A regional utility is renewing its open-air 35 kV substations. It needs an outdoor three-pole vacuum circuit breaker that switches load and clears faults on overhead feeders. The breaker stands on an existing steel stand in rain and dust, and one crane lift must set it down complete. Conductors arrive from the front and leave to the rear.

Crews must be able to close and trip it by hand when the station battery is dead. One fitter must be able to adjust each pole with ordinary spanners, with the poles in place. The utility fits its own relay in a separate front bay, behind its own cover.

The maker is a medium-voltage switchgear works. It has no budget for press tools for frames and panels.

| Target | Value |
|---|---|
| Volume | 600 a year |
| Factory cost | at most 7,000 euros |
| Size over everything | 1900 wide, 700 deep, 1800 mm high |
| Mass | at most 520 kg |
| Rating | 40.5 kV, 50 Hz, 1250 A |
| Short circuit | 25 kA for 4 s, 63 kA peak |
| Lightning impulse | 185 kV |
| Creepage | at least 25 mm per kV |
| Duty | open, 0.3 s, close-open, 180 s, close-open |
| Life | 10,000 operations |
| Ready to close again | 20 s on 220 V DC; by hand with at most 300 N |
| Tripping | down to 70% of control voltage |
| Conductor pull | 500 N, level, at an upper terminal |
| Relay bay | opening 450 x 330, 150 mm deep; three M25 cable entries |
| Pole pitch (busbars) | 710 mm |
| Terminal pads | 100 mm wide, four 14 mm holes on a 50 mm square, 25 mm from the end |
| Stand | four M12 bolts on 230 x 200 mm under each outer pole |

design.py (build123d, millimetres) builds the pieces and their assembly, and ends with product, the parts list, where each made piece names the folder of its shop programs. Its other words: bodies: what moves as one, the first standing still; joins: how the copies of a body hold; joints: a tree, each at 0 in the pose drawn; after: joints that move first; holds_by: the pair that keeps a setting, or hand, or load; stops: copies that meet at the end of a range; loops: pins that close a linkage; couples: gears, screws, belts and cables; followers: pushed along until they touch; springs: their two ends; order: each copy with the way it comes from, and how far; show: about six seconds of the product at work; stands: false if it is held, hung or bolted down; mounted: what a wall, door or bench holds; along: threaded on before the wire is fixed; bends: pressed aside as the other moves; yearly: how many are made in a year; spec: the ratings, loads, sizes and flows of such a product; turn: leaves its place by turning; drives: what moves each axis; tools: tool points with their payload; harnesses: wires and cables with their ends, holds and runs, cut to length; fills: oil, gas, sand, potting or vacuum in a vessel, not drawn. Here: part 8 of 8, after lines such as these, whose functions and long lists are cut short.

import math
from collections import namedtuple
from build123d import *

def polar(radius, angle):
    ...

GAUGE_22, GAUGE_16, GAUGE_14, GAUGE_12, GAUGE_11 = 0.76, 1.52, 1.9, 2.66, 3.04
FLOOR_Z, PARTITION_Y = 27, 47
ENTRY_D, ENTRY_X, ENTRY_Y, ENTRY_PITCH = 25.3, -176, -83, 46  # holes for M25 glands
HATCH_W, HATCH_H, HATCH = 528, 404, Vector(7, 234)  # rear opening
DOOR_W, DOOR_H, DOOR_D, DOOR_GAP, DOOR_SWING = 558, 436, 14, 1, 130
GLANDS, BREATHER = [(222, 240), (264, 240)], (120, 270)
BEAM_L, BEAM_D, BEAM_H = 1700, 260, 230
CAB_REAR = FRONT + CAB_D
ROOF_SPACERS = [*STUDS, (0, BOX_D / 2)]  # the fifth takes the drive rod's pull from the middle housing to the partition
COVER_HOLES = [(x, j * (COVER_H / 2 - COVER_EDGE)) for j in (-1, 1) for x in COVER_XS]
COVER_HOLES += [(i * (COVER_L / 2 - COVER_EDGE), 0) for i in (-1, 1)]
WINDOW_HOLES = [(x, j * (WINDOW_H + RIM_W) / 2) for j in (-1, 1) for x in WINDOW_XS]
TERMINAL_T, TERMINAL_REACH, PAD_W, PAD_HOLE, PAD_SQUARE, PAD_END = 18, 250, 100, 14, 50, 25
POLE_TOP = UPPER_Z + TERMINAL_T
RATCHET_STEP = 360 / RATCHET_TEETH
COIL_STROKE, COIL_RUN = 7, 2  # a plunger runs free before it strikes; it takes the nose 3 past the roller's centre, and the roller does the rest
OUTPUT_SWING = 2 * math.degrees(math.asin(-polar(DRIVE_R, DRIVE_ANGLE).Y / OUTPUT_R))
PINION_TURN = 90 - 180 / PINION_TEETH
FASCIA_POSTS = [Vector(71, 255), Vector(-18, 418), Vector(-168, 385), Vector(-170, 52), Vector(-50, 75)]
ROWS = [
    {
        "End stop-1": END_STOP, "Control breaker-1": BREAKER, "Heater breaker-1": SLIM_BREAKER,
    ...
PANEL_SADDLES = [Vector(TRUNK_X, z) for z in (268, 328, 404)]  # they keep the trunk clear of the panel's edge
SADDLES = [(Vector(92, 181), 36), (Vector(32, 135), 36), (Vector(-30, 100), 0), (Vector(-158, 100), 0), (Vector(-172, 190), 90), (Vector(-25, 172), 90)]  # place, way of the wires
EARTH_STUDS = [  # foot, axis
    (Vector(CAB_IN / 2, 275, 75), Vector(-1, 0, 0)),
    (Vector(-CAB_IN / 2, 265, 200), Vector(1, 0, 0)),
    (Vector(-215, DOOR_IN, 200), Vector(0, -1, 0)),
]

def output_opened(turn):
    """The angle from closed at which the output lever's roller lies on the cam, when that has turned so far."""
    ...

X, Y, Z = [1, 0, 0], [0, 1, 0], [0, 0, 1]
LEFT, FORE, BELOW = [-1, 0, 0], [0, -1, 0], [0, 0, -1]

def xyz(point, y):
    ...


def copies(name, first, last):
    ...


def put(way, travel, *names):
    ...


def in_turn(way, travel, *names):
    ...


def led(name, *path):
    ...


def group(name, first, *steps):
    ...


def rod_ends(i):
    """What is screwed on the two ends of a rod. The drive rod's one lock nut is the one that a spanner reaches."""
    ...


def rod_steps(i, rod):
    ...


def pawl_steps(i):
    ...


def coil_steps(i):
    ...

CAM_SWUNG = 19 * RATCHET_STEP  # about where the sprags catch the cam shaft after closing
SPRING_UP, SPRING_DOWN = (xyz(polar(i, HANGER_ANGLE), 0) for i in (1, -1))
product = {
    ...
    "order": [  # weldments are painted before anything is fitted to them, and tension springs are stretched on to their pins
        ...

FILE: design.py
        *[group(f"roller {n}", f"Latch roller-{n}", put(Y, 20, f"Roller bearing-{n}"), put(FORE, 40, f"Roller stud-{n}")) for n in (1, 2)],
        group("output crank", "@bushed Output crank-1", put(Z, 50, "Left clevis-3"), put(Y, 50, "Link pin-8"), put(Z, 20, "Link clip-8")),
        group("switch link", "Position pointer-1", *in_turn(Y, 20, "Switch link-1", "Link stud-2")),
        group("latch crank", "Latch crank-1", *in_turn(Y, 20, "@switch link", "Link stud-1"), put(FORE, 30, "@roller 1")),  # its studs are pressed on the bench
        group("spring crank", "Spring crank-1", put(FORE, 30, "@roller 2"), put(Y, 30, "Throw race-1")),
        group("charging gear", "Charging gear-1", put(Y, 30, "Gear bush-1")),
        group("hanger", "Spring hanger-1", put(Y, 30, "Throw bearing-1"), *in_turn(SPRING_DOWN, 40, "Spring retainer-2", "Hanger rod-1")),
        group(  # the spring is slack as it goes in, and is then pressed up by its screw
            "closing spring", "Spring post-1", put(SPRING_DOWN, 100, "Preload screw-1"),
            *in_turn(SPRING_UP, 240, "Preload nut-1", "Spring retainer-1", "Closing spring-1", "@hanger"),
        ),
        *[group(f"latch {n}", f"Latch-{n}", put(Y, 25, f"Latch bearing-{n}", f"Latch pin-{n}")) for n in (1, 2)],
        group("interlock", "Interlock lever-1", *in_turn(FORE, 30, "Interlock pin-1", "Latch spring-3")),
        *coil_steps(0), *coil_steps(1),
        group(
            "rear plate", "Rear plate-1", put(Y, 30, "@bearing 9"), put(FORE, 40, "@backstop"),
            put(FORE, 30, *copies("Backstop washer", 1, 3)), put(FORE, 40, *copies("Backstop screw", 1, 3)),
            put(
                Y, 30,
                *[f"{name}-{n}" for name in ("Latch stud", "Latch stop", "Latch anchor") for n in (1, 2)],
                "Interlock stud-1", "Interlock stop-1", "Interlock pin-2", "Pointer stop-1", "Rear post bush-1",
            ),
            put(Y, 20, *copies("Tie saddle", 1, len(SADDLES))), put(Y, 20, *copies("Saddle screw", 1, len(SADDLES))),
            *in_turn(Y, 40, "@latch 1", "@latch 2", "@interlock", "Charge pointer-1", "Pawl stud-4"),
            put(Z, 20, *copies("Latch clip", 1, 2), "Interlock clip-1"),
            put(Y, 40, *copies("Latch spring", 1, 2)), *in_turn(Y, 50, "@coil 1", "@coil 2"), put(Y, 60, *copies("Coil screw", 1, 4)),
        ),
        group(
            "mechanism", "Front plate-1", *in_turn(FORE, 30, "@bearing 7", "@bearing 8"), *pawl_steps(1),
            put(Y, 30, *copies("Pillar", 1, 5), "Front post bush-1", "Lever pin-2", "Heater rail-1"),
            put(FORE, 50, *copies("Pillar screw", 1, 5)), put(Y, 30, *copies("Rail screw", 7, 8)),
            *in_turn(Y, 220, "@cam shaft", "@output shaft", "@rear plate"), put(Y, 50, *copies("Pillar screw", 6, 10)),
            put(BELOW, 20, "Crank key-1"), put(Y, 100, "@spring crank"),  # the cam shaft's front end stands on the press
            put(Y, 220, "Motor case-1", "Motor shaft-1"), put(FORE, 50, *copies("Motor screw", 1, 4)),
            *in_turn(FORE, 50, "@charging gear", "Pawl lifter-1", "Pinion-1", "Drive ratchet-1", "@output crank"),
            put(xyz(polar(1, PINION_TURN), 0), 30, "Pinion screw-1"), *pawl_steps(0),
            put(FORE, 30, *copies("End washer", 4, 5)), put(FORE, 40, *copies("End bolt", 4, 5)),
            put(FORE, 60, *copies("Guard standoff", 1, 3)), put(FORE, 60, "Gear guard-1"), put(FORE, 20, *copies("Guard screw", 1, 3)),
            put(Y, 110, "Switch packer-1"), put(Y, 110, "Limit switch-1", "Limit plunger-1"), put(Y, 120, *copies("Limit screw", 1, 2)),
            *in_turn(Y, 200, "@closing spring", "Throw washer-1", "Throw bolt-1"), *in_turn(FORE, 70, "End washer-7", "End bolt-7"),
        ),
        rod_steps(0, "Tie rod-1"), rod_steps(1, "Tie rod-2"),
        group("link rod 3", "Drive rod-1", put(BELOW, 90, "Drive boot-1"), *in_turn(Z, 45, *rod_ends(2)[1])),
        group(
            "ties", "@bushed Tie crank-2", *in_turn(LEFT, 60, "@link rod 1", "@bushed Tie crank-1"), *in_turn(X, 60, "@link rod 2", "@bushed Tie crank-3"),
            put(Y, 40, *copies("Link pin", 4, 7), "Crank post-1"), put(Z, 20, *copies("Link clip", 4, 7)),
        ),
        *in_turn(FORE, 80, "Indicator crank-1", "Indicator pin-1"),
        *[group(f"buffer crank {n}", f"Buffer crank-{n}", put(Y, 30, f"Buffer striker-{n}")) for n in (1, 2)],
        put(Y, 100, "@ties"), put(Y, 90, "@bushed Drive crank-1"),
        *[{"put": [f"Buffer body-{n}", f"Buffer rod-{n}"], "path": [[0, 0, -70], [-35, 0, 0], [0, 0, 30], [0, 60, 0]]} for n in (1, 2)],
        *[led(f"Buffer nut-{n}", [0, 0, 52], [0, 60, 0]) for n in (1, 2)],
        *[led(f"@buffer crank {n}", [0, 16.5, 0], [0, 0, 25], [0, 70, 0]) for n in (1, 2)],
        put(Y, 60, *copies("End washer", 1, 3)), put(Y, 80, *copies("End bolt", 1, 3)),
        group("anchor", "Anchor bolt-1", put(LEFT, 160, "Anchor nut-2")),

        led("@anchor", [150, 0, 0], [0, 60, 0]), led("Anchor nut-1", [-135, 0, 0], [0, 60, 0]),
        put(Y, 60, "Opening spring-1"),
        *[group(f"gland {n}", f"Cable gland-{n}", *in_turn(BELOW, 30, f"Gland seal-{n}", f"Gland dome-{n}")) for n in (1, 2)],
        group(
            "cabinet", "Cabinet shell-1", put(BELOW, 40, "Cabinet floor-1"), put(Y, 300, "Partition-1"),
            put(Y, 300, *copies("Mechanism boss", 1, 4), *copies("Mechanism skid", 1, 2), "Control panel-1"),
            put(Z, 20, "Cabinet roof-1"), put(Y, 80, "Switch tab-1", *copies("Earth stud", 1, 2)), put(BELOW, 40, "Stay boss-1"),
            put(Y, 20, "Door frame-1"), put(Y, 20, *copies("Frame knuckle", 1, 4)), put(LEFT, 20, "Earth lug-1"),
            put(Z, 20, *copies("Roof stud", 1, 4)), put(Z, 40, *copies("Roof spacer", 1, len(ROOF_SPACERS))),
            put(FORE, 30, "Earth bolt-1"), put(Z, 50, "Cabinet gasket-1"),
            *in_turn(BELOW, 40, "@gland 1", "@gland 2", "Breather-1"), *[led(name, [0, 0, 15], [-20, 0, 0], [0, 110, 0]) for name in copies("Gland nut", 1, 3)],
            *[led(name, [0, 12, 0], [-30, 0, 0], [0, 140, 0]) for name in [*copies("Hat rail", 1, 3), *copies("Rail screw", 1, 6)]],
            *[led(name, [0, 12, 0], [-30, 0, 0], [0, 140, 0]) for kind in ("saddle", "screw") for name in copies(f"Panel {kind}", 1, len(PANEL_SADDLES))],
            *[led(name, [0, 12, 0], [-12, 0, 0], [0, 140, 0]) for row in ROWS for name in reversed(row)],
            led("@mechanism", [0, 3, 0], [14, 0, 0], [0, 300, 0]), put(Y, 250, *copies("Mechanism bolt", 1, 4), "Heater-1"),
            put(Z, 100, "@link rod 3"),
        ),
        put(BELOW, 170, "@cabinet"), put(Z, 40, *copies("Roof nut", 1, 4)),
        put(Y, 80, "Link pin-9"), put(Z, 20, "Link clip-9"),
        {"put": ["Door switch-1", "Door plunger-1"], "path": [[0, 0, -20], [0, 70, 0]]},
        *[led(name, [-30, 0, 0], [0, 0, -20], [0, 60, 0]) for name in copies("Tab screw", 1, 2)],
        *[led(f"Earth {kind}-{n}", list(45 * EARTH_STUDS[n - 1][1]), [0, 90, 0]) for n in (1, 2) for kind in ("washer", "nut")],
        {"put": ["Auxiliary switch-1", "Auxiliary shaft-1"], "path": [[44, 0, 44], [0, 90, 0], [-30, 0, -30], [0, 150, 0]]},
        put(Y, 150, *copies("Dial spacer", 1, 2)), put(Y, 150, "Position dial-1"), put(Y, 170, *copies("Switch screw", 1, 2)),
        *in_turn(Y, 150, "@latch crank", "End washer-6", "End bolt-6", "Pointer washer-1", "Pointer screw-1"),
        group("fascia", "Mechanism cover-1", *in_turn(FORE, 40, "@button 1", "@button 2"), put(Y, 30, *copies("Block screw", 1, 4))),
        put(Y, 170, *copies("Cover standoff", 1, len(FASCIA_POSTS))), put(Y, 150, "@fascia"),
        *[put(Y, 30, *copies(f"Cover {kind}", 1, len(FASCIA_POSTS))) for kind in ("washer", "screw")],
        put(Y, 30, "Cover gasket-1"), put(Y, 30, *copies("Cover spacer", 1, len(COVER_HOLES))),
        put(Y, 30, "Beam cover-1"), put(Y, 30, *copies("Cover bolt", 1, len(COVER_HOLES))),
        put(FORE, 30, "Window gasket-1"), put(FORE, 30, *copies("Window spacer", 1, len(WINDOW_HOLES))),
        put(FORE, 30, "Window cover-1"), put(FORE, 30, *copies("Window bolt", 1, len(WINDOW_HOLES))),
        group(
            "door", "Door-1", put(LEFT, 20, *copies("Door knuckle", 1, 2)), put(BELOW, 20, "Stay lug-1"),
            put(FORE, 30, *copies("Door rail", 1, 2)), put(FORE, 30, *copies("Door stile", 1, 2)),
            put(FORE, 30, *copies("Pane stud", 1, 8)), put(FORE, 30, *copies("Pane spacer", 1, 8)),
            *in_turn(FORE, 30, "Earth stud-3", "Earth washer-3", "Earth nut-3", "Door seal-1", *copies("Pane gasket", 1, 2), *copies("Door pane", 1, 2)),
            put(FORE, 20, *copies("Pane washer", 1, 8)), put(FORE, 20, *copies("Pane nut", 1, 8)),
            put(Y, 40, "Lock body-1", "Door handle-1"), *in_turn(FORE, 30, "Lock nut-1", "Lock tongue-1", "Tongue bolt-1"),
        ),
        {**led("@door", [-16, 0, 0], [0, 60, 0]), "turn": {"at": [HATCH.X + HATCH_W / 2, CAB_REAR - GAUGE_12, 0], "axis": Z, "angle": -2}},
        put(Z, 70, *copies("Hinge pin", 1, 2)),
        put(BELOW, 20, "Door stay-1"), *[put(BELOW, 20, *copies(f"Stay {kind}", 1, 2)) for kind in ("washer", "bush", "screw")],
    ],
    "show": [
        {"move": {"door handle": -90}, "seconds": 0.3},
        {"move": {"door": DOOR_SWING}, "seconds": 0.8},
        {"move": {"trip coil": COIL_STROKE}, "seconds": 0.25},
        {"move": {"output shaft": OUTPUT_SWING}, "seconds": 0.6},
        {"move": {"trip coil": 0}, "seconds": 0.4},
        {"move": {"closing coil": COIL_STROKE}, "seconds": 0.25},
        *[
            {"move": {"gear": 0, "cam shaft": turn, "output shaft": min(output_opened(turn + 2), OUTPUT_SWING)}, "seconds": 0.09, "steady": True}
            for turn in range(5, 175, 13)
        ],
        {"move": {"gear": 0, "cam shaft": CAM_SWUNG, "output shaft": 0, "closing coil": 0}, "seconds": 0.25, "steady": True},
        {"move": {"gear": 0, "hand lever": RATCHET_STEP + 1, "cam shaft": CAM_SWUNG + RATCHET_STEP}, "seconds": 0.35},
        {"move": {"hand lever": 0}, "seconds": 0.25},
        {"move": {"gear": CAM_SWUNG + RATCHET_STEP, "cam shaft": 0}, "seconds": 0.7, "steady": True},  # the driving pawl runs up to its notch
        {"move": {"gear": 360, "cam shaft": 0}, "seconds": 1.2, "steady": True},
    ],
    "stands": False,
    "mounted": ["Beam floor-1"],
    "spec": {
        "grams": 465000,
        "size": [BEAM_L, None, 1660],
        "volts": 40500, "amps": 1250, "hz": 50, "ka": 25, "bil_kv": 185, "watts_lost": 190, "cooling": "AN", "hot": {"Heater-1": 70},
        "mates": [
            ["Hat rail-1", "DIN rail"],
            ["Control breaker-1", "DIN foot"],
            ["Cabinet floor-1", "gland hole M20", [*GLANDS[0], FLOOR_Z - GAUGE_12], BELOW],
            ["Cabinet floor-1", "gland hole M25", [ENTRY_X, ENTRY_Y, FLOOR_Z - GAUGE_12], BELOW],
            ["Upper terminal-2", "holes 50"],
            ["Lower terminal-2", "holes 50"],
            ["Earth lug-1", "M12"],
            ["Earth pad-1", "M12"],
        ],
        "loads": [{"on": "Upper terminal-2", "newtons": 500, "way": FORE, "at": [0, PAD_END - TERMINAL_REACH, POLE_TOP]}],  # pull of the conductor
    },
}
